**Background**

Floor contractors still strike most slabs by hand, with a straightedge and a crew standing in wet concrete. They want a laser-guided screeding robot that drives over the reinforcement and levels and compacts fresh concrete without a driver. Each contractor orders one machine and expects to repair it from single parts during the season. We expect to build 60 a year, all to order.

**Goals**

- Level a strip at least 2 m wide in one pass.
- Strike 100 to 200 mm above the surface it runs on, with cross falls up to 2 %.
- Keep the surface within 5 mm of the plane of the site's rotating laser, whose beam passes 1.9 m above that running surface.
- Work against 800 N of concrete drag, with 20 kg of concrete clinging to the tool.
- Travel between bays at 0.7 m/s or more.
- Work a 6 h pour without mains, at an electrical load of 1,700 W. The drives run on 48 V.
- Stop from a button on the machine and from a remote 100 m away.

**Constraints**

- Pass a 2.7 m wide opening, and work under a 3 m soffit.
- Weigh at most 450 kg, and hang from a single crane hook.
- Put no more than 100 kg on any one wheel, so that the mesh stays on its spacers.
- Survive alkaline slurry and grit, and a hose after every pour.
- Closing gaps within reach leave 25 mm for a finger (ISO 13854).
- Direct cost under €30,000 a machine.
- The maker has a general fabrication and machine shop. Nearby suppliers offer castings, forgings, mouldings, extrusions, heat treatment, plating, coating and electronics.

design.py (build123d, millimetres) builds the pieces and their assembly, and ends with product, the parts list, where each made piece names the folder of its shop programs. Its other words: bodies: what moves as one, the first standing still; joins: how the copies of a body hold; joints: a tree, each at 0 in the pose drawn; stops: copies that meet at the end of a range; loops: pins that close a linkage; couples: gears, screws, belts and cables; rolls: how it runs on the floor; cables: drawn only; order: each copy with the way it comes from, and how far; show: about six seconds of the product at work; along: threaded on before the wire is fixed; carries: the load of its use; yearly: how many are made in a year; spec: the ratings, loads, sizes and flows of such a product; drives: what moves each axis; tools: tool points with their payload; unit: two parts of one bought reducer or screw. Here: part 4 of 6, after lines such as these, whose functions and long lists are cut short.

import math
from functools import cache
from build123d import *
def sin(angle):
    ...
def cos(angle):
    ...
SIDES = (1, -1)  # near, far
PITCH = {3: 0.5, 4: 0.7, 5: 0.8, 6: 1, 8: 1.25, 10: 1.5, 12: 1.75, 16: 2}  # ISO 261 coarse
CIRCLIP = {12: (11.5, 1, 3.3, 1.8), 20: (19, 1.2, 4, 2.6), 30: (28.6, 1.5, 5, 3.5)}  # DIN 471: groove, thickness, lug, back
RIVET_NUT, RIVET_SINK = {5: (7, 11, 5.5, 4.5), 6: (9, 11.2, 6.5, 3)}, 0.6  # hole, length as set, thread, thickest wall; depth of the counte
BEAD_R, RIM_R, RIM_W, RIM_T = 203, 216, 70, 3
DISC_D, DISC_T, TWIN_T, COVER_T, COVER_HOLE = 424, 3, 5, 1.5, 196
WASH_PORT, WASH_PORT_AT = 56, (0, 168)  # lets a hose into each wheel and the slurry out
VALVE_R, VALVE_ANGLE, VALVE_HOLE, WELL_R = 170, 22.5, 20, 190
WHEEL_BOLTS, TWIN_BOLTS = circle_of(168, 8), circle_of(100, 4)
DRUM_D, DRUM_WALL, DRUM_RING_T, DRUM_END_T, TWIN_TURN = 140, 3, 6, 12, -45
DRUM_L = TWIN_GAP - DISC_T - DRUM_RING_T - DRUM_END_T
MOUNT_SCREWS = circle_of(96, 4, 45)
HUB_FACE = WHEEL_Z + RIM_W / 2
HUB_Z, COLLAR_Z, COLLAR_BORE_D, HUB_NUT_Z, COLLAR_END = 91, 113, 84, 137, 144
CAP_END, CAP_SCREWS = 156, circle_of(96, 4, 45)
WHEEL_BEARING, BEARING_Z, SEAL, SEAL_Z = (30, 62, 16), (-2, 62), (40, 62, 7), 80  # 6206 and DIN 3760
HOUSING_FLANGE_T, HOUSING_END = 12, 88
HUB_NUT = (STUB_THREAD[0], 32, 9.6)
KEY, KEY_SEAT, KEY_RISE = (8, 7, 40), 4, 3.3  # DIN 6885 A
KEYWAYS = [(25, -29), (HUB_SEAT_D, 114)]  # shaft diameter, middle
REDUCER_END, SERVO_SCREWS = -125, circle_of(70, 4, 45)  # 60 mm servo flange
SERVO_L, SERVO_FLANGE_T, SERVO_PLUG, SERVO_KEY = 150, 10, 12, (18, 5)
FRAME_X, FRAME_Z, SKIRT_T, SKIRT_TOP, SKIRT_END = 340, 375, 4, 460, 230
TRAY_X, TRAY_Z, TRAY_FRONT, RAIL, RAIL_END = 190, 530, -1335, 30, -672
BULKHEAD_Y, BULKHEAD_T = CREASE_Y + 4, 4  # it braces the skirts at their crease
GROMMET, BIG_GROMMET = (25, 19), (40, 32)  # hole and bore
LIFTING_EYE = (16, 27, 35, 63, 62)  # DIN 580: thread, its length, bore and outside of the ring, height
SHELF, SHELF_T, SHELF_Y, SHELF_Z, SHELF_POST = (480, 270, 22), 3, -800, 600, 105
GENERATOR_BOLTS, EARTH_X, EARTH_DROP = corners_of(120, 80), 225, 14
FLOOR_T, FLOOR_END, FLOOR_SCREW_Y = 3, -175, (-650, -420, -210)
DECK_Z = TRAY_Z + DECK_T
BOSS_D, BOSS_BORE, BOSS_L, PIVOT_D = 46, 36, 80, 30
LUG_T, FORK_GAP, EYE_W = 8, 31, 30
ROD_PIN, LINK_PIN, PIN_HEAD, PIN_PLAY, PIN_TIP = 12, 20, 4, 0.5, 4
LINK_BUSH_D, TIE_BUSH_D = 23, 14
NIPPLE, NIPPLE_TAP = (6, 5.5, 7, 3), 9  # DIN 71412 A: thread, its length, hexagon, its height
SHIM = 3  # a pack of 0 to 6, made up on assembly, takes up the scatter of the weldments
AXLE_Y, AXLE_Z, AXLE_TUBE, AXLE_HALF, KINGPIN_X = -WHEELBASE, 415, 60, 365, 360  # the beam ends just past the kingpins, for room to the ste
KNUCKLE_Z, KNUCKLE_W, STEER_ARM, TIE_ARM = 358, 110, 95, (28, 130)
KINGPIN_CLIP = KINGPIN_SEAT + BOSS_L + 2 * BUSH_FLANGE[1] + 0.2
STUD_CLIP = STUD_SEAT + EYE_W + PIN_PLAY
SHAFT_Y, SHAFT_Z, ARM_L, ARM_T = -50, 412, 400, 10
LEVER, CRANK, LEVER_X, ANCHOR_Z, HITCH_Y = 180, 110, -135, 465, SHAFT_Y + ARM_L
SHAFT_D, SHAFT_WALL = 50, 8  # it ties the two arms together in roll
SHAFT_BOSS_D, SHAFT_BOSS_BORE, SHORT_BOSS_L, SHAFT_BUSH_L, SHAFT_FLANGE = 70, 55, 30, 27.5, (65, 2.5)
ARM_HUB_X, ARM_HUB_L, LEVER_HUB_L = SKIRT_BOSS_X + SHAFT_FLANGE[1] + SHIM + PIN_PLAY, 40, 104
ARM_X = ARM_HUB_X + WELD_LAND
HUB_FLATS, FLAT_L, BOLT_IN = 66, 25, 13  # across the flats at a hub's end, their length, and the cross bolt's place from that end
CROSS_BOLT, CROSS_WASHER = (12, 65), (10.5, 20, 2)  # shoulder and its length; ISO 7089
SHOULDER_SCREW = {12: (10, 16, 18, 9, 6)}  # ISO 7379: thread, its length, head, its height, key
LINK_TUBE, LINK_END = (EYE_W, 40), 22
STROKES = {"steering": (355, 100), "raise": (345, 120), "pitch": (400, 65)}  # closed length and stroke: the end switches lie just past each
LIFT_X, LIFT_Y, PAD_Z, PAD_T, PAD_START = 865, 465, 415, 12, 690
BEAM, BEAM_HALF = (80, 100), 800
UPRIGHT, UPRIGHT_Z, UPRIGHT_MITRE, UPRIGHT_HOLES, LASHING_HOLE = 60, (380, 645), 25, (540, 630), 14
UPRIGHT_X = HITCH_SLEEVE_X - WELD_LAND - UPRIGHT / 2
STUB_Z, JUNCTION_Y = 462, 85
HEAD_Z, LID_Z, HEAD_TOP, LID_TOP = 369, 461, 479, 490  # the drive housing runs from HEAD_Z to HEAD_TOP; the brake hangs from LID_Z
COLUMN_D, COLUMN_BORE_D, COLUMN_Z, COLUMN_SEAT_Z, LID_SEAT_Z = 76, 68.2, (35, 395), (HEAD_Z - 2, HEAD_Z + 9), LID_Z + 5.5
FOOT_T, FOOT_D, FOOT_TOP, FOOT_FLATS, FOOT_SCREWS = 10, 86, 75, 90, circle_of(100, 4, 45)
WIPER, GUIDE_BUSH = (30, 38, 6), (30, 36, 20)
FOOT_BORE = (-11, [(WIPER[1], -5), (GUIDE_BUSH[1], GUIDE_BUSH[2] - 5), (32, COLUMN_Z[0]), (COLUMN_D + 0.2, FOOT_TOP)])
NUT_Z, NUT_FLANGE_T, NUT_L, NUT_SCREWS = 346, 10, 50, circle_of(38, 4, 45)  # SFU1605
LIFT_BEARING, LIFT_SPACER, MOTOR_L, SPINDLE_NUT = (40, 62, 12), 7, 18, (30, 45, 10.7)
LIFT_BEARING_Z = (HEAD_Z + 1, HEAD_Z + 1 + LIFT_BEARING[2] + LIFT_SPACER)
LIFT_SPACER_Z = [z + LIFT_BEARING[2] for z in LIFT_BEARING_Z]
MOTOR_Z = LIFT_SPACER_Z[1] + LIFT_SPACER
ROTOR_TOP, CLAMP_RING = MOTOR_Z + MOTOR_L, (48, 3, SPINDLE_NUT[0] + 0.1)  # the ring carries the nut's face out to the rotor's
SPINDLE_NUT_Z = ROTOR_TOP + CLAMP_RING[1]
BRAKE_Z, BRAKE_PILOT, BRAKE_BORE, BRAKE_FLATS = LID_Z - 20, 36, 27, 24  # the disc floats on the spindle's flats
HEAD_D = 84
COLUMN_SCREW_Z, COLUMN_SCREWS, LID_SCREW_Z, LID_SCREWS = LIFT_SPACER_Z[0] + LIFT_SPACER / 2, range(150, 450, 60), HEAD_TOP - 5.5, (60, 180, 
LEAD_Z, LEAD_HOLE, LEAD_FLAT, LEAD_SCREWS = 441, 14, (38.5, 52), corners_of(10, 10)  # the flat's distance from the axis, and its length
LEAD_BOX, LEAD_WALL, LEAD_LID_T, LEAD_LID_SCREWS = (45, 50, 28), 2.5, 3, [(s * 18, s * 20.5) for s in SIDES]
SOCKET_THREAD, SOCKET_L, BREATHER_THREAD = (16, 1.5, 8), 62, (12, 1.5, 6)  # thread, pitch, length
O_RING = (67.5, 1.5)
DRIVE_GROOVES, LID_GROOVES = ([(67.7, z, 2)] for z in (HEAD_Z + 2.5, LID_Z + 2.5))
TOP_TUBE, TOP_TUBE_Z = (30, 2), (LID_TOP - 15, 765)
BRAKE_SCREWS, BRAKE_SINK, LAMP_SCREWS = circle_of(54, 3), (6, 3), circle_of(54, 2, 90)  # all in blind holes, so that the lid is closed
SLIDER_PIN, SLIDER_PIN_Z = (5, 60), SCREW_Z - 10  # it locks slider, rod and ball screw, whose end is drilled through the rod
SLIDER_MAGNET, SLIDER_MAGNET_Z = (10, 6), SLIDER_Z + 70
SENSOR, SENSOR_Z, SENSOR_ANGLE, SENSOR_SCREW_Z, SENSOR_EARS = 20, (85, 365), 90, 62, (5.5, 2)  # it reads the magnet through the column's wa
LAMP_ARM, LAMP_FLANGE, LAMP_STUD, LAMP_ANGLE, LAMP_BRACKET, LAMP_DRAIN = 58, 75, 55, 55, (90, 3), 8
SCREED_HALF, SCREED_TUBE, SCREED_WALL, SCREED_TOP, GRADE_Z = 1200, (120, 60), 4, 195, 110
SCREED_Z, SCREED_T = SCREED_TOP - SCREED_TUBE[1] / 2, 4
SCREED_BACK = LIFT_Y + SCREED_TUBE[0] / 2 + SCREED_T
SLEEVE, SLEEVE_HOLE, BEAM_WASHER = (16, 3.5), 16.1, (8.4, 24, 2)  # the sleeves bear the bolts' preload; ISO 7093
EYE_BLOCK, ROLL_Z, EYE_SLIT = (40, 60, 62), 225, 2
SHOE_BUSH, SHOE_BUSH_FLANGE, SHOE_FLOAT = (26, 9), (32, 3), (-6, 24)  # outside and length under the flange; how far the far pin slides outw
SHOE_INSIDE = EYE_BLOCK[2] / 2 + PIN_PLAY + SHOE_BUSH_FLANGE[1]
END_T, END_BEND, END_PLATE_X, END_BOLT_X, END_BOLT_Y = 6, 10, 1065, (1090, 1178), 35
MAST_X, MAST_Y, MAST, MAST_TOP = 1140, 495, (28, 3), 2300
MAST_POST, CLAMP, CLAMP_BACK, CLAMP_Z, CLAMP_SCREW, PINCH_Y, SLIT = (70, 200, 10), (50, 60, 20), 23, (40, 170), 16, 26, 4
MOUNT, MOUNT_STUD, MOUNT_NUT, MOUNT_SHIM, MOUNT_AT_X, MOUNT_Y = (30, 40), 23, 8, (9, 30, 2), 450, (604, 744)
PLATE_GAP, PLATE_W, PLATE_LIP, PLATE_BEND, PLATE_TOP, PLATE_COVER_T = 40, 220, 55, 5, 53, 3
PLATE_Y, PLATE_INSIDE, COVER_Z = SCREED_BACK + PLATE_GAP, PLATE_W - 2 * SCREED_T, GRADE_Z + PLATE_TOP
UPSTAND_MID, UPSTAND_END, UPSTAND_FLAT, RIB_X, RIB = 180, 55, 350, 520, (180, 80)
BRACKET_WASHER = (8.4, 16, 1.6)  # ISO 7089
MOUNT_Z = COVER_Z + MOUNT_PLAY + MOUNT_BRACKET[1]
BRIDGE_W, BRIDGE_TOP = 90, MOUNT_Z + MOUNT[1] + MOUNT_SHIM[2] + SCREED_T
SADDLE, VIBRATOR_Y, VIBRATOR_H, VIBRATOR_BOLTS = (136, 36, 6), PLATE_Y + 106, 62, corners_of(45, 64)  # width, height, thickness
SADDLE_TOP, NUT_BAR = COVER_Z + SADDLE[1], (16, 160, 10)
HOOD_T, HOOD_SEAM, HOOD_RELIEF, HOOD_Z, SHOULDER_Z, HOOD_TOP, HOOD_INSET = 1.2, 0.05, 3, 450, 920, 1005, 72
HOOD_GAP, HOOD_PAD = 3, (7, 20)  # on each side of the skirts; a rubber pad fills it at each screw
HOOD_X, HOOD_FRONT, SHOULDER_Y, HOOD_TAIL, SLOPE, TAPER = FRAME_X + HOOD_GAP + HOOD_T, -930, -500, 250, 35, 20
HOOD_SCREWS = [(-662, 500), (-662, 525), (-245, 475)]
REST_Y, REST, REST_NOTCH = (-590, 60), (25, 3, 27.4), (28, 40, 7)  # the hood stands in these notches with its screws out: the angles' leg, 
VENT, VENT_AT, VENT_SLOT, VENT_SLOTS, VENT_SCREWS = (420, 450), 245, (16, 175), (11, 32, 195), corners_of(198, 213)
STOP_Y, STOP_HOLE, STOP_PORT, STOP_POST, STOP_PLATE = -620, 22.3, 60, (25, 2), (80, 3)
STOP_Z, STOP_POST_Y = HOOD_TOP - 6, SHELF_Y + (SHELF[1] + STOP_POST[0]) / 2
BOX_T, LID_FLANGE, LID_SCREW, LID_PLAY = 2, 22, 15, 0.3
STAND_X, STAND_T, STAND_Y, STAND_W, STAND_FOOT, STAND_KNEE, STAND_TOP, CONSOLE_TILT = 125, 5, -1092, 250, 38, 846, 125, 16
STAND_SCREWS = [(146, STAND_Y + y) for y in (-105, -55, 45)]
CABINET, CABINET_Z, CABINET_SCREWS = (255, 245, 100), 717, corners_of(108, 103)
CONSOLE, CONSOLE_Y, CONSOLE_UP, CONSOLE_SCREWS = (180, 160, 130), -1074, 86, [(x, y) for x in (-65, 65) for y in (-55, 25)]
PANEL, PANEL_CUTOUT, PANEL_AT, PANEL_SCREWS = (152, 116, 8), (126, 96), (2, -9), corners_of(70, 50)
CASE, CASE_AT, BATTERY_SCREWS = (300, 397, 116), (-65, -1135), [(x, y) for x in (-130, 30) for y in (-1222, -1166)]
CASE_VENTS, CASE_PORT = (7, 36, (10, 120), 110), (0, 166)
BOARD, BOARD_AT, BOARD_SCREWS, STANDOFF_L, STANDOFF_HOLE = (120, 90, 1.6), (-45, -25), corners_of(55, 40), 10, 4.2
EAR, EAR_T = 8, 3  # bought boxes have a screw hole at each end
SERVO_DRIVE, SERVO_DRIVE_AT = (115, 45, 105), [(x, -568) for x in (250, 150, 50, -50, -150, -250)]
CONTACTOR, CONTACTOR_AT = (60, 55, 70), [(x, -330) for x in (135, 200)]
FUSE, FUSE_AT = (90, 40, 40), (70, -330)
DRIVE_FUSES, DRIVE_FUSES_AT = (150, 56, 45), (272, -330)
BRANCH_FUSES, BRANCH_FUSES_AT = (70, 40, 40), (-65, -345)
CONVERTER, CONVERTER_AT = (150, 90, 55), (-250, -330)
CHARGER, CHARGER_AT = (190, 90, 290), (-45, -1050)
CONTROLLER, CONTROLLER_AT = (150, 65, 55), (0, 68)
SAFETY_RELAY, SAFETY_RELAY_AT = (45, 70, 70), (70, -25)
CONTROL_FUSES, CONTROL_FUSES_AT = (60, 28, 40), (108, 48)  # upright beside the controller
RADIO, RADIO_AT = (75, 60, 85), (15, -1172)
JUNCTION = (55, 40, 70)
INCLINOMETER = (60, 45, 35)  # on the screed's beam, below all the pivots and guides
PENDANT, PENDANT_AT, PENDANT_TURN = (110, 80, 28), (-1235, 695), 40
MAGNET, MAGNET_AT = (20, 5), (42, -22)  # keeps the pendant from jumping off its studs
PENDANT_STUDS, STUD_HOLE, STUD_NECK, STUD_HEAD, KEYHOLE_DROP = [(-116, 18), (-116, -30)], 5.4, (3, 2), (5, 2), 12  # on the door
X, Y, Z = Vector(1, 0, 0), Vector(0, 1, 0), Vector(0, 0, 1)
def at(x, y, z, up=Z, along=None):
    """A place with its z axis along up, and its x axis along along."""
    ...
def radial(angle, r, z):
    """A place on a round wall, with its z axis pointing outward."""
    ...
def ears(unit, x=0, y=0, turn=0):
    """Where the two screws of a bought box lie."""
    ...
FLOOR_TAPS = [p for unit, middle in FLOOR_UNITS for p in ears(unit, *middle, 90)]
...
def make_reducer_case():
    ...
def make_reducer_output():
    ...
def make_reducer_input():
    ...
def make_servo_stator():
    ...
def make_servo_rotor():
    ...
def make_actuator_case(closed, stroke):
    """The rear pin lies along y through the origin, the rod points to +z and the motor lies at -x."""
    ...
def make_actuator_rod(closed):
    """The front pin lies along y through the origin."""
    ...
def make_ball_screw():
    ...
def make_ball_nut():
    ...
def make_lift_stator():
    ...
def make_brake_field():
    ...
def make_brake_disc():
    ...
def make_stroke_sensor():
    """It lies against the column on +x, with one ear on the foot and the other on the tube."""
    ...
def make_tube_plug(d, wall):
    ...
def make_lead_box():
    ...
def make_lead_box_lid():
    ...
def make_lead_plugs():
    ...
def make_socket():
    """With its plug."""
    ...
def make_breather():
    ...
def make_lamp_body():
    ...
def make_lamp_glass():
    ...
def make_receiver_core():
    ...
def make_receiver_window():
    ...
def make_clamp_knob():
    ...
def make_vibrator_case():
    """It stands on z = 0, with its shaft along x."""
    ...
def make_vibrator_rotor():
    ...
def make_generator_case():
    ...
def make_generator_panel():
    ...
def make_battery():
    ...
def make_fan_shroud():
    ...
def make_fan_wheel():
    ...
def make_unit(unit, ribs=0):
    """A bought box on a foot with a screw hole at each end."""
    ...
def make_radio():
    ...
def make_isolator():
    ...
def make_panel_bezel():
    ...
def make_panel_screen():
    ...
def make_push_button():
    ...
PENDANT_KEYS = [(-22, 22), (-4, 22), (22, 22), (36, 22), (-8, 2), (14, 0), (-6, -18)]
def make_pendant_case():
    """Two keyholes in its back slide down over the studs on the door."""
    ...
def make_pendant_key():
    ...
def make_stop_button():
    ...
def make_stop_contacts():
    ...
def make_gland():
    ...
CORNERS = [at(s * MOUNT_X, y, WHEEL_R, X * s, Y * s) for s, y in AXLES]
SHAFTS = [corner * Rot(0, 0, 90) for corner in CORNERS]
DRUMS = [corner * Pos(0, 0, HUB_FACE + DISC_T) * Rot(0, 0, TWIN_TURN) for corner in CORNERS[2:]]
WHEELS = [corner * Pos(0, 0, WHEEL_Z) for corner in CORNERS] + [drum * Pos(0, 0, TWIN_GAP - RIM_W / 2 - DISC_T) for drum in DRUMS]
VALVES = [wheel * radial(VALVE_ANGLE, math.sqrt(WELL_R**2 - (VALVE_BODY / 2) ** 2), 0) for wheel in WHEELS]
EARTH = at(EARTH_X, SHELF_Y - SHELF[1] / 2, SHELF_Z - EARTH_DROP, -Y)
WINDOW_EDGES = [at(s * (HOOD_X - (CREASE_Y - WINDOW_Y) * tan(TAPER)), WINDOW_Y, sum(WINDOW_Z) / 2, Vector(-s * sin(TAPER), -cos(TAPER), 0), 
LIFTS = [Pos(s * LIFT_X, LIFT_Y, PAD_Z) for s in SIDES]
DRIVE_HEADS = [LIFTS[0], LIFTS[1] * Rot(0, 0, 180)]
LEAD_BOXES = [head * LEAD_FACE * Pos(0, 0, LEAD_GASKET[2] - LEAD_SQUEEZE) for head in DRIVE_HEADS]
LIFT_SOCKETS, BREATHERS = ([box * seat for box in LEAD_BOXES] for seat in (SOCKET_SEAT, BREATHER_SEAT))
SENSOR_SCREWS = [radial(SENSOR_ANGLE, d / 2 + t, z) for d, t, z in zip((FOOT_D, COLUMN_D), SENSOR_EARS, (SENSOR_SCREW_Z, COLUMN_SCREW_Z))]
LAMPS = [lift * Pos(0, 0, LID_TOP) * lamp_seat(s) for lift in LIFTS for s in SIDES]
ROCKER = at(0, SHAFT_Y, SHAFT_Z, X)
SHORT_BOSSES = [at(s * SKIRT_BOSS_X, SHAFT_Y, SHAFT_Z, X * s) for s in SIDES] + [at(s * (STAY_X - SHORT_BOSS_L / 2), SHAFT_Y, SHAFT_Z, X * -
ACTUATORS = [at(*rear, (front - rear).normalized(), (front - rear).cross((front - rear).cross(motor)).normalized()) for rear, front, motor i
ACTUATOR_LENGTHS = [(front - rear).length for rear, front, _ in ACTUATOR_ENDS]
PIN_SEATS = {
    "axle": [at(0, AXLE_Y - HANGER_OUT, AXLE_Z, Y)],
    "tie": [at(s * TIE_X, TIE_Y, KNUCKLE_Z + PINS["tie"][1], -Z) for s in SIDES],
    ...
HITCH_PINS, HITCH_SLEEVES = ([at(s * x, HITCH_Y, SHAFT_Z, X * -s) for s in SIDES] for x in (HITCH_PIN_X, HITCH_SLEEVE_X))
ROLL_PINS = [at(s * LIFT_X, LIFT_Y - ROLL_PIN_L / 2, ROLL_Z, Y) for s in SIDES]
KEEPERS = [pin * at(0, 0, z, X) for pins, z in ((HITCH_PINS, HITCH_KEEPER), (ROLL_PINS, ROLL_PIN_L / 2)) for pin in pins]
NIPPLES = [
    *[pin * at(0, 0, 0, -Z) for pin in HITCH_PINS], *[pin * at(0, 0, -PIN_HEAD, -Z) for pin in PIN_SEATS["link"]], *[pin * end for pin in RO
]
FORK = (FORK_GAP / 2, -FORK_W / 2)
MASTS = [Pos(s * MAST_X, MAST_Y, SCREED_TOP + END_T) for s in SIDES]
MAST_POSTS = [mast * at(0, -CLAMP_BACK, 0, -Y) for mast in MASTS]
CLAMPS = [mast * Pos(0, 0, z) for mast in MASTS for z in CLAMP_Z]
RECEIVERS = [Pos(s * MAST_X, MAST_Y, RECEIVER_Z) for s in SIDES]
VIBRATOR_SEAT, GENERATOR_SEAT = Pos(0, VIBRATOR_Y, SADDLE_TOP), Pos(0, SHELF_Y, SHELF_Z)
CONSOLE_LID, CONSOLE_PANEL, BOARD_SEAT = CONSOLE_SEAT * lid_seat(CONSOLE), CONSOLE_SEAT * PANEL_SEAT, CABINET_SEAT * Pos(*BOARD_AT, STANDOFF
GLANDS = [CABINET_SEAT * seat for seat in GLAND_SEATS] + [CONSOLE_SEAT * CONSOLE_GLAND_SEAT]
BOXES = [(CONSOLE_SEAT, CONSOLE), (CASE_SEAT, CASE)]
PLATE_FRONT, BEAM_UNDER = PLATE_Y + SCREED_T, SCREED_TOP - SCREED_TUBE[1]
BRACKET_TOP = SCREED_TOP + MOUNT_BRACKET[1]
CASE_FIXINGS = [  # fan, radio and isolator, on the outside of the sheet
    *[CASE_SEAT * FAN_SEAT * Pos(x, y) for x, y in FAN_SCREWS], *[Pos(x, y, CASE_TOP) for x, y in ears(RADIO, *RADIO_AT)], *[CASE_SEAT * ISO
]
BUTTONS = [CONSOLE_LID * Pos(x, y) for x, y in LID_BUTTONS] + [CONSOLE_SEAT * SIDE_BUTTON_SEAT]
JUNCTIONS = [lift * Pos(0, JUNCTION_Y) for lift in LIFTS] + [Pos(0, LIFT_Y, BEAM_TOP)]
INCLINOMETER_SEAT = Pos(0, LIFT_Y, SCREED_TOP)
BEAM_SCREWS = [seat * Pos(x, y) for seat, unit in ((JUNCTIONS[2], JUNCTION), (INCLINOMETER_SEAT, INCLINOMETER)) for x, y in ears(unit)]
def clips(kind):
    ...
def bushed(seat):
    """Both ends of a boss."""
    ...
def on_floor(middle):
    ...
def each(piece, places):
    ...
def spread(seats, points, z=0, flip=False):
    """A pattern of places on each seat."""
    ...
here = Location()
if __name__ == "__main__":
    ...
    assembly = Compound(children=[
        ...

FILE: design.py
        *each(make_pin("axle"), PIN_SEATS["axle"]),  # Axle pin
        *each(make_pin("tie"), PIN_SEATS["tie"]),  # Tie pin
        *each(make_pin("actuator"), PIN_SEATS["actuator"]),  # Actuator pin
        *each(make_link_pin(), PIN_SEATS["link"]),  # Link pin
        *each(make_hitch_pin(), HITCH_PINS),  # Hitch pin
        *each(make_roll_pin(), ROLL_PINS),  # Roll pin
        *each(make_spring_pin(), KEEPERS),  # Keeper
        *each(make_grease_nipple(), NIPPLES),  # Grease nipple
        *each(make_circlip(30), [Pos(s * KINGPIN_X, AXLE_Y, KNUCKLE_Z + KINGPIN_CLIP + 0.05) for s in SIDES] + clips("axle")),  # Pivot circlip
        *each(make_circlip(12), clips("actuator") + clips("tie") + [Pos(KINGPIN_X, AXLE_Y - STEER_ARM, KNUCKLE_Z + STUD_CLIP + 0.05)]),  # Small circlip
        *each(make_circlip(20), clips("link")),  # Link circlip
        ACTUATORS[0] * make_actuator_case(*STROKES["steering"]),  # Steering actuator case-1
        ACTUATORS[0] * Pos(0, 0, ACTUATOR_LENGTHS[0]) * make_actuator_rod(STROKES["steering"][0]),  # Steering actuator rod-1
        ACTUATORS[1] * make_actuator_case(*STROKES["raise"]),  # Actuator case-1
        ACTUATORS[1] * Pos(0, 0, ACTUATOR_LENGTHS[1]) * make_actuator_rod(STROKES["raise"][0]),  # Actuator rod-1
        ACTUATORS[2] * make_actuator_case(*STROKES["pitch"]),  # Pitch actuator case-1
        ACTUATORS[2] * Pos(0, 0, ACTUATOR_LENGTHS[2]) * make_actuator_rod(STROKES["pitch"][0]),  # Pitch actuator rod-1

        *each(make_bearing_housing(), CORNERS),  # Bearing housing
        *each(make_cap_screw(8, 35), spread(CORNERS, MOUNT_SCREWS, HOUSING_FLANGE_T)),  # Housing screw
        *each(make_outer_ring(*WHEEL_BEARING), [corner * Pos(0, 0, z) for corner in CORNERS for z in BEARING_Z]),  # Wheel bearing outer
        *each(make_inner_ring(*WHEEL_BEARING), [corner * Pos(0, 0, z) for corner in CORNERS for z in BEARING_Z]),  # Wheel bearing inner
        *each(make_bearing_spacer(), CORNERS),  # Bearing spacer
        *each(make_lip_seal(*SEAL), [corner * Pos(0, 0, SEAL_Z) for corner in CORNERS]),  # Wheel seal
        *each(make_stub_shaft(), CORNERS),  # Stub shaft
        *each(make_circlip(30), [corner * Pos(0, 0, BEARING_Z[0] - CIRCLIP[30][1]) for corner in CORNERS]),  # Shaft circlip
        *each(make_key(), [corner * at(0, d / 2 - KEY_SEAT, z, Y, Z) for corner in CORNERS for d, z in KEYWAYS]),  # Key
        *each(make_hub(), SHAFTS),  # Hub
        *each(make_ring(21, 37, 3, 0), [corner * Pos(0, 0, HUB_NUT_Z) for corner in CORNERS]),  # Hub washer
        *each(make_slotted_nut(*HUB_NUT), [corner * Pos(0, 0, HUB_NUT_Z + 3) for corner in CORNERS]),  # Hub nut
        *each(make_hub_collar(), CORNERS),  # Hub collar
        *each(make_hub_cap(), CORNERS),  # Hub cap
        *each(make_button_screw(5, 50), spread(CORNERS, CAP_SCREWS, CAP_END)),  # Cap screw
        *each(make_reducer_case(), CORNERS),  # Reducer case
        *each(make_reducer_output(), SHAFTS),  # Reducer output
        *each(make_reducer_input(), CORNERS),  # Reducer input
        *each(make_servo_stator(), CORNERS),  # Servo stator
        *each(make_servo_rotor(), CORNERS),  # Servo rotor
        *each(make_cap_screw(5, 20), spread(CORNERS, SERVO_SCREWS, REDUCER_END - SERVO_FLANGE_T, flip=True)),  # Servo screw
        *each(make_rim(), WHEELS),  # Rim
        *each(make_tyre(), WHEELS),  # Tyre
        *each(make_tyre_valve(), VALVES),  # Tyre valve
        *each(make_nut(8, 11, 4), [wheel * radial(VALVE_ANGLE, WELL_R + RIM_T, 0) for wheel in WHEELS]),  # Valve nut
        *each(make_wheel_disc(), [wheel * Pos(0, 0, RIM_W / 2) for wheel in WHEELS[:4]]),  # Wheel disc
        *each(make_twin_disc(), [wheel * Pos(0, 0, RIM_W / 2) for wheel in WHEELS[4:]]),  # Twin disc
        *each(make_wheel_cover(), [wheel * Pos(0, 0, -RIM_W / 2 - COVER_T) for wheel in WHEELS]),  # Wheel cover
        *each(make_wash_plug(), spread(WHEELS, [WASH_PORT_AT], -RIM_W / 2 - COVER_T)),  # Wash plug
        *each(make_bolt(8, 16), spread(CORNERS[:2], WHEEL_BOLTS, HUB_FACE + DISC_T)),  # Front wheel bolt
        *each(make_bolt(8, 20), spread(DRUMS, WHEEL_BOLTS, DRUM_RING_T)),  # Rear wheel bolt
        *each(make_drum_ring(), DRUMS),  # Drum ring
        *each(make_drum_tube(), [drum * Pos(0, 0, DRUM_RING_T) for drum in DRUMS]),  # Drum tube
        *each(make_drum_end(), [drum * Pos(0, 0, DRUM_RING_T + DRUM_L) for drum in DRUMS]),  # Drum end
        *each(make_bolt(12, 20), spread(WHEELS[4:], TWIN_BOLTS, RIM_W / 2 + TWIN_T)),  # Twin bolt

        at(0, SHAFT_Y, SHAFT_Z, X) * make_lift_shaft(),  # Lift shaft-1
        *each(make_flanged_bush(SHAFT_D, SHAFT_BOSS_BORE, SHAFT_BUSH_L, SHAFT_FLANGE), SHORT_BOSSES + bushed(ROCKER)),  # Shaft bush
        *each(make_ring(SHAFT_D, 62, SHIM, SHAFT_FLANGE[1]), SHORT_BOSSES),  # Shaft shim
        *each(make_arm_hub(), [at(s * ARM_HUB_X, SHAFT_Y, SHAFT_Z, X * s) for s in SIDES]),  # Arm hub
        *each(make_lift_arm(), [at(x, SHAFT_Y, SHAFT_Z, X) for x in (ARM_X, -ARM_X - ARM_T)]),  # Lift arm
        *each(make_bush(LINK_PIN, LINK_BUSH_D, ARM_T), [at(s * ARM_X, HITCH_Y, SHAFT_Z, X * s) for s in SIDES]),  # Arm bush
        at(LEVER_X - LEVER_HUB_L / 2, SHAFT_Y, SHAFT_Z, X) * make_lever_hub(),  # Lever hub-1
        *each(make_lever_plate(), [at(LEVER_X + side, SHAFT_Y, SHAFT_Z, X) for side in FORK]),  # Lever plate
        *each(make_shoulder_screw(*CROSS_BOLT), [at(x, SHAFT_Y + HUB_FLATS / 2, SHAFT_Z, Y, Z) for x in SHAFT_BOLT_X]),  # Cross bolt
        *each(make_ring(*CROSS_WASHER), [at(x, SHAFT_Y - HUB_FLATS / 2, SHAFT_Z, -Y, Z) for x in SHAFT_BOLT_X]),  # Cross washer
        *each(make_lock_nut(10), [at(x, SHAFT_Y - HUB_FLATS / 2 - CROSS_WASHER[2], SHAFT_Z, -Y, Z) for x in SHAFT_BOLT_X]),  # Cross nut
        ROCKER * Pos(0, 0, -BOSS_L / 2) * make_rocker_boss(),  # Rocker boss-1
        *each(make_rocker_plate(), [at(side, SHAFT_Y, SHAFT_Z, X) for side in FORK]),  # Rocker plate
        at(0, SHAFT_Y - LINK_END, SHAFT_Z - CRANK, Y) * make_pitch_link(),  # Pitch link-1
        *each(make_bush(LINK_PIN, LINK_BUSH_D, EYE_W), [at(-EYE_W / 2, y, SHAFT_Z - CRANK, X) for y in (SHAFT_Y, HITCH_Y)]),  # Link bush

        at(0, LIFT_Y, PAD_Z + BEAM[1] / 2, X) * make_carrier_beam(),  # Carrier beam-1
        *each(make_carrier_pad(), [at(s * LIFT_X, LIFT_Y, PAD_Z - PAD_T * (s > 0), Z * s, X * s) for s in SIDES]),  # Carrier pad
        *each(make_upright(), [at(s * UPRIGHT_X, HITCH_Y, UPRIGHT_Z[0], Z, Y) for s in SIDES]),  # Upright
        *each(make_upright_cap(), [at(s * UPRIGHT_X, HITCH_Y, UPRIGHT_Z[1], Vector(0, sin(UPRIGHT_MITRE), cos(UPRIGHT_MITRE))) for s in SIDES]),  # Upright cap
        *each(make_hitch_sleeve(), HITCH_SLEEVES),  # Hitch sleeve
        *each(make_ring(LINK_PIN, 28, SHIM, -SHIM), HITCH_SLEEVES),  # Hitch shim
        *each(make_upright_stub(), [at(s * UPRIGHT_X, HITCH_Y + UPRIGHT / 2, STUB_Z, Y) for s in SIDES]),  # Upright stub
        *each(make_pitch_horn(), [at(side, HITCH_Y, SHAFT_Z - CRANK, X) for side in FORK]),  # Pitch horn
        *each(make_unit(JUNCTION), JUNCTIONS),  # Junction box
        *each(make_button_screw(5, 10), spread(JUNCTIONS[:2], ears(JUNCTION), EAR_T)),  # Carrier screw
        *each(make_rivet_nut(5), BEAM_SCREWS),  # Beam rivet nut
        *each(make_button_screw(5, 16), spread(BEAM_SCREWS, [(0, 0)], EAR_T)),  # Sensor screw

        *each(make_column_foot(), LIFTS),  # Column foot
        *each(make_cap_screw(8, 20), spread(LIFTS, FOOT_SCREWS, FOOT_T)),  # Foot screw
        *each(make_column_tube(), LIFTS),  # Column tube
        *each(make_bush(*GUIDE_BUSH, FOOT_BORE[1][0][1]), LIFTS),  # Guide bush
        *each(make_lip_seal(*WIPER), [lift * Pos(0, 0, FOOT_BORE[1][0][1]) * Rot(180, 0, 0) for lift in LIFTS]),  # Rod wiper
        *each(make_drive_housing(), DRIVE_HEADS),  # Drive housing
        *each(make_o_ring(*O_RING), [lift * Pos(0, 0, z + width / 2) for lift in LIFTS for _, z, width in DRIVE_GROOVES + LID_GROOVES]),  # Column seal
        *each(make_button_screw(4, 8), [lift * radial(a, COLUMN_D / 2, COLUMN_SCREW_Z) for lift in LIFTS for a in COLUMN_SCREWS]),  # Column screw
        *each(make_stroke_sensor(), [lift * Rot(0, 0, SENSOR_ANGLE) for lift in LIFTS]),  # Stroke sensor
        *each(make_button_screw(4, 10), [lift * seat for lift in LIFTS for seat in SENSOR_SCREWS]),  # Stroke sensor screw
        *each(make_outer_ring(*LIFT_BEARING), [lift * Pos(0, 0, z) for lift in LIFTS for z in LIFT_BEARING_Z]),  # Lift bearing outer
        *each(make_inner_ring(*LIFT_BEARING), [lift * Pos(0, 0, z) for lift in LIFTS for z in LIFT_BEARING_Z]),  # Lift bearing inner
        *each(make_spindle(), LIFTS),  # Spindle
        *each(make_spindle_spacer(), [lift * Pos(0, 0, z) for lift in LIFTS for z in LIFT_SPACER_Z]),  # Spindle spacer
        *each(make_clamp_ring(), [lift * Pos(0, 0, ROTOR_TOP) for lift in LIFTS]),  # Clamp ring
        *each(make_slotted_nut(*SPINDLE_NUT), [lift * Pos(0, 0, SPINDLE_NUT_Z) for lift in LIFTS]),  # Spindle nut
        *each(make_ball_nut(), LIFTS),  # Ball nut
        *each(make_cap_screw(5, 16), spread(LIFTS, NUT_SCREWS, NUT_Z, flip=True)),  # Nut screw
        *each(make_ball_screw(), LIFTS),  # Ball screw
        *each(make_lift_stator(), LIFTS),  # Lift stator
        *each(make_ring(LIFT_BEARING[0], 49.8, MOTOR_L, MOTOR_Z), LIFTS),  # Lift rotor
        *each(make_brake_field(), DRIVE_HEADS),  # Brake field
        *each(make_brake_disc(), LIFTS),  # Brake disc
        *each(make_column_lid(), DRIVE_HEADS),  # Column lid
        *each(make_button_screw(5, 16), [head * radial(a, HEAD_D / 2, LID_SCREW_Z) for head in DRIVE_HEADS for a in LID_SCREWS]),  # Column lid screw
        *each(make_lamp_bracket(), [head * Pos(0, 0, LID_TOP) for head in DRIVE_HEADS]),  # Lamp bracket
        *each(make_cap_screw(5, 12), spread(DRIVE_HEADS, LAMP_SCREWS, LID_TOP + LAMP_BRACKET[1])),  # Lamp bracket screw
        *each(make_cap_screw(3, 25), spread(DRIVE_HEADS, BRAKE_SCREWS, BRAKE_Z + BRAKE_SINK[1], flip=True)),  # Brake screw
        *each(make_top_tube(), [lift * Pos(0, 0, TOP_TUBE_Z[0]) for lift in LIFTS]),  # Top tube
        *each(make_tube_plug(*TOP_TUBE), [lift * Pos(0, 0, TOP_TUBE_Z[1]) for lift in LIFTS]),  # Top plug
        *each(make_lead_gasket(), [head * LEAD_FACE for head in DRIVE_HEADS]),  # Lead gasket
        *each(make_lead_box(), LEAD_BOXES),  # Lead box
        *each(make_button_screw(4, 8), spread(LEAD_BOXES, LEAD_SCREWS, LEAD_WALL)),  # Lead box screw
        *each(make_lead_plugs(), spread(LEAD_BOXES, [(0, LEAD_BOX[1] / 2 - LEAD_WALL)], 8)),  # Lead plugs
        *each(make_lead_box_lid(), spread(LEAD_BOXES, [(0, 0)], LEAD_BOX[2])),  # Lead box lid
        *each(make_button_screw(4, 10), spread(LEAD_BOXES, LEAD_LID_SCREWS, LEAD_BOX[2] + LEAD_LID_T)),  # Lead lid screw
        *each(make_socket(), LIFT_SOCKETS),  # Lift socket
        *each(make_nut(SOCKET_THREAD[0], 19, 3), spread(LIFT_SOCKETS, [(0, 0)], -LEAD_WALL, flip=True)),  # Socket nut
        *each(make_breather(), BREATHERS),  # Breather
        *each(make_nut(BREATHER_THREAD[0], 15, 2.8), spread(BREATHERS, [(0, 0)], -LEAD_WALL, flip=True)),  # Breather nut
        *each(make_lamp_body(), LAMPS),  # Lamp
        *each(make_lamp_glass(), LAMPS),  # Lamp glass
        *each(make_lock_nut(6), spread(LAMPS, [(0, 0)], -LAMP_BRACKET[1], flip=True)),  # Lamp nut
        *each(make_push_rod(), LIFTS),  # Push rod
        *each(make_slider(), LIFTS),  # Slider
        *each(make_dowel(*SLIDER_PIN), [lift * at(-SLIDER_PIN[1] / 2, 0, SLIDER_PIN_Z, X) for lift in LIFTS]),  # Slider pin
        *each(make_ring(0, *SLIDER_MAGNET), [lift * radial(SENSOR_ANGLE, COLUMN_BORE_D / 2 - 1 - SLIDER_MAGNET[1], SLIDER_MAGNET_Z) for lift in LIFTS]),  # Slider magnet

        *each(make_rod_eye(), [Pos(s * LIFT_X, LIFT_Y, ROLL_Z) for s in SIDES]),  # Rod eye
        *each(make_bolt(10, 55), [at(s * LIFT_X + EYE_BLOCK[0] / 2, LIFT_Y, ROLL_Z + EYE_BOLT_Z, X) for s in SIDES]),  # Eye bolt
        *each(make_lock_nut(10), [at(s * LIFT_X - EYE_BLOCK[0] / 2, LIFT_Y, ROLL_Z + EYE_BOLT_Z, -X) for s in SIDES]),  # Eye nut

        at(0, LIFT_Y, SCREED_Z, X) * make_screed_beam(),  # Screed beam-1
        *each(make_blade_sleeve(), [at(x, LIFT_Y - SCREED_TUBE[0] / 2, SCREED_Z, Y) for x in BLADE_BOLTS]),  # Blade sleeve
        *each(make_beam_sleeve(), [at(x, LIFT_Y + y, SCREED_TOP, -Z) for x, y in TOP_BOLTS]),  # Beam sleeve
        *each(make_beam_plug(), [at(s * SCREED_HALF, LIFT_Y, SCREED_Z, X * s) for s in SIDES]),  # Beam plug
        INCLINOMETER_SEAT * make_unit(INCLINOMETER),  # Inclinometer-1
        at(0, LIFT_Y - SCREED_TUBE[0] / 2, GRADE_Z, -Y) * make_blade(),  # Blade-1
        at(0, SCREED_BACK, GRADE_Z, -Y) * make_back_blade(),  # Back blade-1
        *each(make_bolt(8, 140), [at(x, 2 * LIFT_Y - SCREED_BACK, SCREED_Z, -Y) for x in BLADE_BOLTS]),  # Blade bolt
        *each(make_lock_nut(8), [at(x, SCREED_BACK, SCREED_Z, Y) for x in BLADE_BOLTS]),  # Blade nut
        Pos(LIFT_X, LIFT_Y, SCREED_TOP) * make_fixed_shoe(),  # Fixed shoe-1
        Pos(-LIFT_X, LIFT_Y, SCREED_TOP) * make_floating_shoe(),  # Floating shoe-1
        *each(make_flanged_bush(LINK_PIN, *SHOE_BUSH, SHOE_BUSH_FLANGE), [at(LIFT_X, LIFT_Y + s * SHOE_INSIDE, ROLL_Z, Y * -s) for s in SIDES]),  # Shoe bush
        *each(make_slide_block(), [at(-LIFT_X, LIFT_Y + s * SHOE_INSIDE, ROLL_Z, Y * s, Z) for s in SIDES]),  # Slide block
        *each(make_end_plate(), [Pos(s * SCREED_HALF, LIFT_Y, SCREED_TOP) * Rot(0, 0, -90 * s) for s in SIDES]),  # End plate
        *each(make_mount_bracket(), [at(s * MOUNT_AT_X, LIFT_Y, SCREED_TOP, X) for s in SIDES]),  # Mount bracket
        *each(make_ring(*BEAM_WASHER), [at(x, LIFT_Y + y, BEAM_UNDER, -Z) for x, y in TOP_BOLTS]),  # Beam washer
        *each(make_bolt(8, 80), [at(x, LIFT_Y + y, BEAM_UNDER - BEAM_WASHER[2], -Z) for x, y in BEAM_BOLTS]),  # Beam bolt
        *each(make_bolt(8, 110), [at(x, LIFT_Y + y, BEAM_UNDER - BEAM_WASHER[2], -Z) for x, y in BRACKET_BOLTS]),  # Bracket bolt
        *each(make_ring(*BRACKET_WASHER), [Pos(x, LIFT_Y + y, BRACKET_TOP) for x, y in BRACKET_BOLTS]),  # Bracket washer
        *each(make_lock_nut(8), [Pos(x, LIFT_Y + y, SCREED_TOP + (END_T if (x, y) in END_BOLTS else SCREED_T)) for x, y in BEAM_BOLTS] + [Pos(x, LIFT_Y + y, BRACKET_TOP + BRACKET_WASHER[2]) for x, y in BRACKET_BOLTS]),  # Beam nut
        *each(make_mast_post(), MAST_POSTS),  # Mast post
        *each(make_mast_clamp(), CLAMPS),  # Mast clamp
        *each(make_cap_screw(6, 20), spread(MAST_POSTS, CLAMP_SCREWS, MAST_POST[2])),  # Clamp screw
        *each(make_cap_screw(6, 45), [clamp * at(CLAMP[0] / 2, PINCH_Y, 0, X) for clamp in CLAMPS]),  # Pinch screw
        *each(make_mast(), MASTS),  # Mast
        *each(make_tube_plug(*MAST), [Pos(s * MAST_X, MAST_Y, MAST_TOP) for s in SIDES]),  # Mast plug
        *each(make_receiver_core(), RECEIVERS),  # Receiver
        *each(make_receiver_window(), RECEIVERS),  # Receiver window
        *each(make_clamp_knob(), [seat * at(0, MAST[0] / 2 + 35, 16, Y) for seat in RECEIVERS]),  # Receiver knob
        *each(make_rubber_mount(*MOUNT, 8, MOUNT_STUD, MOUNT_NUT), [Pos(x, y, MOUNT_Z) for x, y in MOUNTS]),  # Rubber mount
        *each(make_ring(*MOUNT_SHIM), [Pos(x, y, MOUNT_Z + MOUNT[1]) for x, y in MOUNTS]),  # Mount shim
        *each(make_bolt(8, 12), [Pos(x, y, BRIDGE_TOP) for x, y in MOUNTS]),  # Mount bolt
        Pos(0, PLATE_Y, GRADE_Z) * make_vibrating_plate(),  # Vibrating plate-1
        *each(make_plate_web(), [at(x, PLATE_FRONT, GRADE_Z + SCREED_T, X) for x in WEBS]),  # Plate web
        Pos(0, PLATE_FRONT, COVER_Z - PLATE_COVER_T) * make_plate_cover(),  # Plate cover-1
        *each(make_plate_rib(), [at(s * RIB_X, PLATE_FRONT, COVER_Z, X) for s in SIDES]),  # Plate rib
        *each(make_plate_bridge(), [Pos(s * MOUNT_AT_X, PLATE_FRONT, BRIDGE_TOP) for s in SIDES]),  # Plate bridge
        Pos(0, PLATE_FRONT, SADDLE_TOP) * make_saddle(),  # Saddle-1
        VIBRATOR_SEAT * make_vibrator_case(),  # Vibrator-1
        VIBRATOR_SEAT * make_vibrator_rotor(),  # Vibrator rotor-1
        *each(make_bolt(8, 25), spread([VIBRATOR_SEAT], VIBRATOR_BOLTS, 10)),  # Vibrator bolt
        *each(make_nut_bar(), spread([VIBRATOR_SEAT], [(x, 0) for x, y in VIBRATOR_BOLTS if y > 0], -SADDLE[2])),  # Nut bar

        here * make_hood_side_near(),  # Hood side near-1
        here * make_hood_side_far(),  # Hood side far-1
        here * make_hood_top(),  # Hood top-1
        *each(make_hood_rest(), [at(s * (FRAME_X + HOOD_GAP), y, SKIRT_TOP - REST_NOTCH[2], Y * s, X * -s) for s in SIDES for y in REST_Y]),  # Hood rest
        *each(make_hood_pad(), [at(s * (FRAME_X + HOOD_GAP), y, z, X * -s) for s in SIDES for y, z in HOOD_SCREWS]),  # Hood pad
        *each(make_edge_trim(*WINDOW_TRIM), WINDOW_EDGES),  # Window trim
        *each(make_button_screw(6, 16), [at(s * HOOD_X, y, z, X * s) for s in SIDES for y, z in HOOD_SCREWS]),  # Hood screw
        VENT_SEAT * make_vent(),  # Vent-1
        *each(make_button_screw(6, 12), spread([VENT_SEAT], VENT_SCREWS, HOOD_T)),  # Vent screw
        *each(make_lock_nut(6), spread([VENT_SEAT], VENT_SCREWS, -HOOD_T, flip=True)),  # Vent nut
        Pos(0, STOP_Y, STOP_Z) * make_stop_button(),  # Stop button-1
        Pos(0, STOP_Y, STOP_Z - STOP_PLATE[1]) * make_stop_contacts(),  # Stop contacts-1

        GENERATOR_SEAT * make_generator_case(),  # Generator-1
        GENERATOR_SEAT * make_generator_panel(),  # Generator panel-1
        *each(make_bolt(8, 16), spread([GENERATOR_SEAT], GENERATOR_BOLTS, -SHELF_T, flip=True)),  # Generator bolt
        EARTH * Pos(0, 0, -SHELF_T) * Rot(180, 0, 0) * make_bolt(6, 12),  # Earth stud-1
        EARTH * make_ring_terminal(),  # Earth terminal-1
        EARTH * Pos(0, 0, 1) * make_lock_nut(6),  # Earth nut-1
        *each(make_unit(SERVO_DRIVE, 8), [on_floor(p) for p in SERVO_DRIVE_AT]),  # Servo drive
        *each(make_unit(CONTACTOR), [on_floor(p) for p in CONTACTOR_AT]),  # Contactor
        on_floor(FUSE_AT) * make_unit(FUSE),  # Fuse holder-1
        on_floor(DRIVE_FUSES_AT) * make_unit(DRIVE_FUSES),  # Drive fuses-1
        on_floor(BRANCH_FUSES_AT) * make_unit(BRANCH_FUSES),  # Branch fuses-1
        on_floor(CONVERTER_AT) * make_unit(CONVERTER, 10),  # Converter-1
        Pos(*CHARGER_AT, DECK_Z) * make_unit(CHARGER, 12),  # Charger-1
        *each(make_button_screw(5, 10), [Pos(x, y, FRAME_Z + EAR_T) for x, y in FLOOR_TAPS] + [Pos(x, y, DECK_Z + EAR_T) for x, y in ears(CHARGER, *CHARGER_AT)]),  # Unit screw
        CASE_SEAT * make_battery_case(),  # Battery case-1
        CASE_SEAT * Pos(*CASE_PORT) * make_grommet(*BIG_GROMMET, BOX_T),  # Case grommet-1
        CASE_SEAT * make_battery_cover(),  # Battery cover-1
        Pos(0, 0, DECK_Z + BOX_T) * make_battery(),  # Battery-1
        *each(make_bolt(6, 16), [at(x, y, TRAY_Z, -Z) for x, y in BATTERY_SCREWS]),  # Battery bolt
        CASE_SEAT * FAN_SEAT * make_fan_shroud(),  # Fan shroud-1
        CASE_SEAT * FAN_SEAT * make_fan_wheel(),  # Fan wheel-1
        Pos(*RADIO_AT, CASE_TOP) * make_radio(),  # Radio-1
        CASE_SEAT * ISOLATOR_SEAT * make_isolator(),  # Isolator-1
        *each(make_button_screw(5, 12), spread(CASE_FIXINGS, [(0, 0)], EAR_T)),  # Case screw
        *each(make_lock_nut(5), spread(CASE_FIXINGS, [(0, 0)], -BOX_T, flip=True)),  # Case nut
        here * make_stand(),  # Stand-1
        *each(make_button_screw(6, 12), [Pos(x, y, DECK_Z + STAND_T) for x, y in STAND_SCREWS]),  # Stand screw
        CABINET_SEAT * make_cabinet(),  # Cabinet-1
        CABINET_SEAT * make_cabinet_door(),  # Cabinet door-1
        CONSOLE_SEAT * make_console(),  # Console-1
        CONSOLE_SEAT * make_console_lid(),  # Console lid-1
        CABINET_SEAT * make_gasket(CABINET),  # Cabinet gasket-1
        CONSOLE_SEAT * make_gasket(CONSOLE),  # Console gasket-1
        *each(make_clinch_nut(4), [seat * place * Rot(180, 0, 0) for seat, box in BOXES for place in lid_screws(box, -BOX_T)]),  # Lid clinch nut
        *each(make_button_screw(4, 8), [seat * place for seat, box in BOXES for place in lid_screws(box, BOX_T + LID_PLAY)]),  # Lid screw
        *each(make_door_pillar(), spread([CABINET_SEAT], CABINET_SCREWS, BOX_T)),  # Door pillar
        *each(make_button_screw(5, 8), spread([DOOR_SEAT], CABINET_SCREWS) + spread([CONSOLE_SEAT], CONSOLE_SCREWS, BOX_T)),  # Box screw
        CABINET_SEAT * Pos(*CONTROLLER_AT, BOX_T) * make_unit(CONTROLLER),  # Controller-1
        CABINET_SEAT * Pos(*SAFETY_RELAY_AT, BOX_T) * make_unit(SAFETY_RELAY),  # Safety relay-1
        CABINET_SEAT * Pos(*CONTROL_FUSES_AT, BOX_T) * Rot(0, 0, 90) * make_unit(CONTROL_FUSES),  # Control fuses-1
        *each(make_button_screw(5, 10), spread([CABINET_SEAT], CABINET_UNIT_SCREWS, BOX_T + EAR_T)),  # Cabinet screw
        *each(make_ring(3, STANDOFF_HOLE, STANDOFF_L), spread([CABINET_SEAT], STANDOFFS)),  # Standoff
        BOARD_SEAT * make_interface_board(),  # Interface board-1
        *each(make_cap_screw(3, 6), spread([CABINET_SEAT], STANDOFFS, STANDOFF_L + BOARD[2])),  # Board screw
        *each(make_gland(), GLANDS),  # Gland
        *each(make_nut(20, 26, 6), spread(GLANDS, [(0, 0)], -BOX_T, flip=True)),  # Gland nut
        CONSOLE_PANEL * make_panel_bezel(),  # Touch panel-1
        CONSOLE_PANEL * make_panel_screen(),  # Touch screen-1
        *each(make_button_screw(4, 8), spread([CONSOLE_PANEL], PANEL_SCREWS, -BOX_T, flip=True)),  # Panel screw
        *each(make_push_button(), BUTTONS),  # Push button
        *each(make_nut(12, 14, 2), spread(BUTTONS, [(0, 0)], -BOX_T, flip=True)),  # Button nut
        *each(make_keyhole_stud(), spread([DOOR_SEAT], PENDANT_STUDS)),  # Keyhole stud
        PENDANT_SEAT * make_pendant_case(),  # Pendant-1
        PENDANT_SEAT * Pos(*MAGNET_AT) * make_ring(0, *MAGNET),  # Pendant magnet-1
        *each(make_pendant_key(), spread([PENDANT_SEAT], PENDANT_KEYS, PENDANT[2])),  # Pendant key
    ])


# The product

YELLOW, GREEN, BLUE, GREY, MUD = "#e6d95c paint", "#45bb62 paint", "#1488d0 paint", "#d3d5db paint", "#aba7a4 paint"
BLACK, ZINC, HEAD_GREY = "#1d1f24 paint", "zinc steel", "#8f8e92 paint"
S235, S355, C45, DC01 = "mild steel S235", "structural steel S355", "steel C45", "steel DC01"
AL6061, AL5052 = "aluminium 6061-T6", "aluminium 5052-H32"

MADE = {
    (S235, YELLOW): ["Skirt near", "Skirt far", "Bulkhead", "Side tube", "Cross tube", "Anchor tube", "Tray rail", "Tray tube", "Shelf post", "Shelf", "Guard post", "Guard bar",
                     "Guard brace", "Front post", "Step", "Hanger", "Drive gusset", "Shaft stay", "Anchor lug", "Axle beam", "Lower steering lug", "Upper steering lug",
                     "Tube lug", "Skirt lug", "Sling lug", "Knuckle plate", "Tie rod", "Lift arm", "Lever plate", "Rocker plate", "Pitch link", "Upright", "Upright stub",
                     "Upright cap", "Bail leg", "Bail block", "Stop post", "Stop plate"],
    (S355, YELLOW): ["Boss", "Short boss", "Rocker boss", "Drive plate", "Steering plate", "Kingpin", "Steering stud", "Arm hub", "Lever hub", "Hitch sleeve"],
    (S235, BLUE): ["Carrier beam", "Carrier pad", "Pitch horn"],
    (S235, MUD): ["Wheel cover", "Drum ring", "Drum tube", "Drum end"],
    (S355, MUD): ["Wheel disc", "Twin disc"],
    (S235, BLACK): ["Deck", "Lamp bracket"],
    (S235, GREY): ["Stand"],
    (S235, ZINC): ["Rod eye", "Nut bar"],
    (S235, GREEN): ["Hood rest"],
    (S355, ZINC): ["Fixed shoe", "Floating shoe", "End plate", "Mast post"],
    (DC01, GREEN): ["Hood side near", "Hood side far", "Hood top"],
    (DC01, "#24384f paint"): ["Vent"],
    (C45, ZINC): ["Axle pin", "Bearing housing", "Hub"],
    (C45, "blackened steel"): ["Stub shaft", "Bearing spacer", "Spindle", "Spindle spacer", "Clamp ring"],
    (C45, "chrome"): ["Tie pin", "Actuator pin", "Link pin", "Hitch pin", "Roll pin"],
    ("alloy steel 42CrMo4", "chrome"): ["Lift shaft", "Push rod"],
    ("wear steel 450 HB", HEAD_GREY): ["Blade", "Back blade"],
    ("phosphor bronze", "bronze"): ["Slide block"],
    ("rubber EPDM", "black rubber"): ["Lead gasket"],
    (AL6061, "aluminium"): ["Hub collar", "Top tube", "Mast", "Mast clamp", "Mount bracket"],
    (AL6061, BLACK): ["Hub cap"],
    (AL6061, YELLOW): ["Column foot", "Column tube", "Drive housing", "Column lid"],
    ("aluminium 6063-T6", "aluminium"): ["Screed beam", "Blade sleeve", "Beam sleeve"],
    (AL5052, "aluminium"): ["Floor pan", "Battery case"],
    (DC01, GREY): ["Cabinet", "Cabinet door"],
    (AL5052, GREY): ["Console", "Console lid"],
    (AL5052, BLACK): ["Battery cover"],
    (AL5052, "#3c3d42 paint"): ["Vibrating plate", "Plate web", "Plate cover", "Plate rib", "Plate bridge", "Saddle"],
    ("phenolic laminate", "brown plastic"): ["Slider"],
    ("FR4", "green"): ["Interface board"],
}

STANDARD = {
    "ISO7380 M4x8": ["Lid screw", "Panel screw", "Column screw", "Lead box screw"],
    "ISO7380 M4x10": ["Stroke sensor screw", "Lead lid screw"],
    "ISO7380 M5x8": ["Box screw"],
    "ISO7380 M5x10": ["Carrier screw", "Unit screw", "Cabinet screw"],
    "ISO7380 M5x12": ["Case screw"],
    "ISO7380 M5x16": ["Sensor screw", "Column lid screw"],
    "ISO7380 M5x50": ["Cap screw"],
    "ISO7380 M6x12": ["Vent screw", "Stand screw"],
    "ISO7380 M6x16": ["Floor screw", "Deck screw", "Hood screw"],
    "ISO4762 M3x6": ["Board screw"],
    "ISO4762 M3x25": ["Brake screw"],
    "ISO4762 M5x12": ["Lamp bracket screw"],
    "ISO4762 M5x16": ["Nut screw"],
    "ISO4762 M5x20": ["Servo screw"],
    "ISO4762 M6x20": ["Clamp screw"],
    "ISO4762 M6x45": ["Pinch screw"],
    "ISO4762 M8x20": ["Foot screw"],
    "ISO4762 M8x35": ["Housing screw"],
    "ISO4017 M6x12": ["Earth stud"],
    "ISO4017 M6x16": ["Battery bolt"],
    "ISO4017 M8x12": ["Mount bolt"],
    "ISO4017 M8x16": ["Generator bolt", "Front wheel bolt"],
    "ISO4017 M8x20": ["Rear wheel bolt"],
    "ISO4017 M8x25": ["Vibrator bolt"],
    "ISO4017 M8x80": ["Beam bolt"],
    "ISO4017 M8x110": ["Bracket bolt"],
    "ISO4017 M8x140": ["Blade bolt"],
    "ISO4017 M10x55": ["Eye bolt"],
    "ISO4017 M12x20": ["Twin bolt"],
    "ISO7040 M5": ["Case nut"],
    "ISO7040 M6": ["Lamp nut", "Vent nut", "Earth nut"],
    "ISO7040 M8": ["Blade nut", "Beam nut"],
    "ISO7040 M10": ["Cross nut", "Eye nut"],
    "CLINCH M4": ["Lid clinch nut"],
    "CLINCH M5": ["Unit clinch nut"],
    "CLINCH M6": ["Frame clinch nut"],
    f"ORING {O_RING[0]}x{O_RING[1]}": ["Column seal"],
    "ISO7089 M8": ["Bracket washer"],
    "ISO7089 M10": ["Cross washer"],
    "ISO7089 M20": ["Hub washer"],
    f"ISO2338 {SLIDER_PIN[0]}x{SLIDER_PIN[1]}": ["Slider pin"],
    f"MAGNET {SLIDER_MAGNET[0]}x{SLIDER_MAGNET[1]}": ["Slider magnet"],
    f"STANDOFF M3x{STANDOFF_L}": ["Standoff"],
}


def thread(male, d, start, end, pitch=None):
    return {"male": male, "d": d, "pitch": pitch or PITCH[d], "from": list(start), "to": list(end)}


def tapped(d, points, z0, z1):
    return [thread(False, d, (x, y, z0), (x, y, z1)) for x, y in points]


def bought(name, material, finish, grams, threads=None, **more):
    return {"bought": name, "material": material, "finish": finish, "grams": grams, **({"threads": threads} if threads else {}), **more}


def circlip(d, grams):
    groove, t = CIRCLIP[d][:2]
    return bought(f"shaft circlip DIN 471 {d} x {t}, groove {groove} x {t + 0.1:g}", "spring steel", "blackened spring steel", grams, flexible=True)


def rivet_nut(d, grams):
    _, length, threaded, wall = RIVET_NUT[d]
    return bought(f"blind rivet nut M{d}, small countersunk head, sheet {wall - 2.5:g}-{wall:g}, steel", "steel", ZINC, grams, tapped(d, [(0, 0)], threaded - length, -length))


def grommet(size, t, grams):
    return bought(f"rubber grommet for a {size[0]} mm hole, {size[0]} x {size[1]}, {t} mm panel", "rubber EPDM", "black rubber", grams, flexible=True)


def shoulder_screw(d, length, grams):
    thread_d, thread_l = SHOULDER_SCREW[d][:2]
    return bought(f"shoulder screw ISO 7379 {d} x {length}, M{thread_d}", "alloy steel", "blackened steel", grams, [thread(True, thread_d, (0, 0, -length), (0, 0, -length - thread_l))])


def box(name, finish, grams):
    return bought(name, "aluminium and electronics", finish, grams)


REDUCER = "planetary reducer 90 mm, 100:1, 120 N m, keyed hollow output 25, IP65"
SERVO = "brushless servo motor 60 mm, 48 V, 400 W, 1.27 N m, 3000 rpm, with encoder and spring brake with hand release, IP65"
STEERING_ACTUATOR, ACTUATOR, PITCH_ACTUATOR = (
    f"electric linear actuator 48 V, {newtons} N, {speed} mm/s, closed {closed}, stroke {stroke}, self-locking, with eyes bushed {ROD_PIN} H7, CAN driver, potentiometer, end switches and hand crank socket, IP66"
    for (newtons, speed), (closed, stroke) in zip(((2000, 25), (4000, 20), (4000, 20)), STROKES.values()))
BALL_SCREW, LIFT_MOTOR = "ball screw and nut 16 x 5, thread 320 long, 13.5 kN", "frameless torque motor 70 x 18, bore 40, 48 V, 1.25 N m, Hall sensors"
BRAKE = "hollow-shaft spring-applied brake 2 N m, 24 V, pilot 36, bore 27 with flats 24"
BEARING_6206, BEARING_71908 = "sealed ball bearing 6206-2RS, 30 x 62 x 16", "angular contact ball bearing 71908, 40 x 62 x 12, matched for light preload"
WORK_LAMP, RECEIVER = "LED work lamp 24 V 18 W, IP67", "360 degree laser receiver 24 V, 2 mm, CAN, IP67"
VIBRATOR, GENERATOR_SET = "brushless vibrator motor 48 V 200 W, 3000 rpm, 2 kN, with driver, IP66", "petrol inverter generator 230 V 1800 W with remote electric start, run input, breaker and RCD"
FAN_UNIT, TOUCH_PANEL, REMOTE = "brushless motor with 250 mm axial fan and guard, 24 V 40 W, IP68", "touch panel 5.7 inch, 24 V, IP65", "control pendant 24 V with seven hold-to-run keys, IP65"

BOUGHT = {
    "Axle buffer": bought("rubber bump stop 30 x 28, 70 Shore A, stud M6", "rubber NR", "black rubber", 35, [thread(True, 6, (0, 0, 0), (0, 0, -12))]),
    "Rubber mount": bought("rubber buffer mount 30 x 40 M8, 40 Shore A, 40 N/mm, stud and tapped hole", "rubber NR", "black rubber", 60,
                           [thread(True, 8, (0, 0, 0), (0, 0, -MOUNT_STUD)), *tapped(8, [(0, 0)], MOUNT[1], MOUNT[1] - MOUNT_NUT)]),
    "Mount shim": bought("shim washer 9 x 30 x 2", "stainless steel", "steel", 10),
    "Shaft shim": bought(f"pack of shim rings DIN 988 50 x 62, {SHIM} thick", "stainless steel", "steel", 25),
    "Hitch shim": bought(f"pack of shim rings DIN 988 20 x 28, {SHIM} thick", "stainless steel", "steel", 7),
    "Keeper": bought("slotted spring pin ISO 8752 6 x 40", "spring steel", ZINC, 5.5),
    "Grease nipple": bought("grease nipple DIN 71412 A, M6", "steel", ZINC, 3, [thread(True, NIPPLE[0], (0, 0, 0), (0, 0, -NIPPLE[1]))]),
    "Lifting eye": bought("lifting eye bolt DIN 580 M16, 700 kg", "steel", ZINC, 280, [thread(True, LIFTING_EYE[0], (0, 0, 0), (0, 0, -LIFTING_EYE[1]))]),
    "Beam washer": bought("large washer ISO 7093 M8, 8.4 x 24 x 2", "steel", ZINC, 6),
    "Flanged bush": bought("flanged oil-filled bronze bush 30 x 36 x 28", "sintered bronze", "bronze", 70),
    "Shaft bush": bought("flanged dry-running composite bush 50 x 55 x 30, flange 65, PTFE on a bronze back", "bronze", "bronze", 125),
    "Tie bush": bought("dry-running composite bush 12 x 14 x 10, PTFE on a bronze back", "bronze", "bronze", 4),
    "Arm bush": bought("wrapped bronze bush 20 x 23 x 10 with grease pockets", "bronze", "bronze", 9),
    "Link bush": bought("wrapped bronze bush 20 x 23 x 30 with grease pockets", "bronze", "bronze", 26),
    "Shoe bush": bought("flanged solid bronze bush 20 x 26 x 12, flange 32 x 3, with grease groove", "bronze", "bronze", 30),
    "Guide bush": bought("oil-filled bronze bush 30 x 36 x 20", "sintered bronze", "bronze", 43),
    "Pivot circlip": circlip(30, 3.3),
    "Shaft circlip": circlip(30, 3.3),
    "Small circlip": circlip(12, 0.5),
    "Link circlip": circlip(20, 1.3),
    "Grommet": grommet(GROMMET, FLOOR_T, 4),
    "Bulkhead grommet": grommet(BIG_GROMMET, BULKHEAD_T, 8),
    "Case grommet": grommet(BIG_GROMMET, BOX_T, 7),
    "Edge trim": bought("rubber edge trim for a 4 mm plate, 310 long", "rubber EPDM", "black rubber", 20),
    "Window trim": bought(f"rubber edge trim for a {HOOD_T} mm sheet, 220 long", "rubber EPDM", "black rubber", 13),
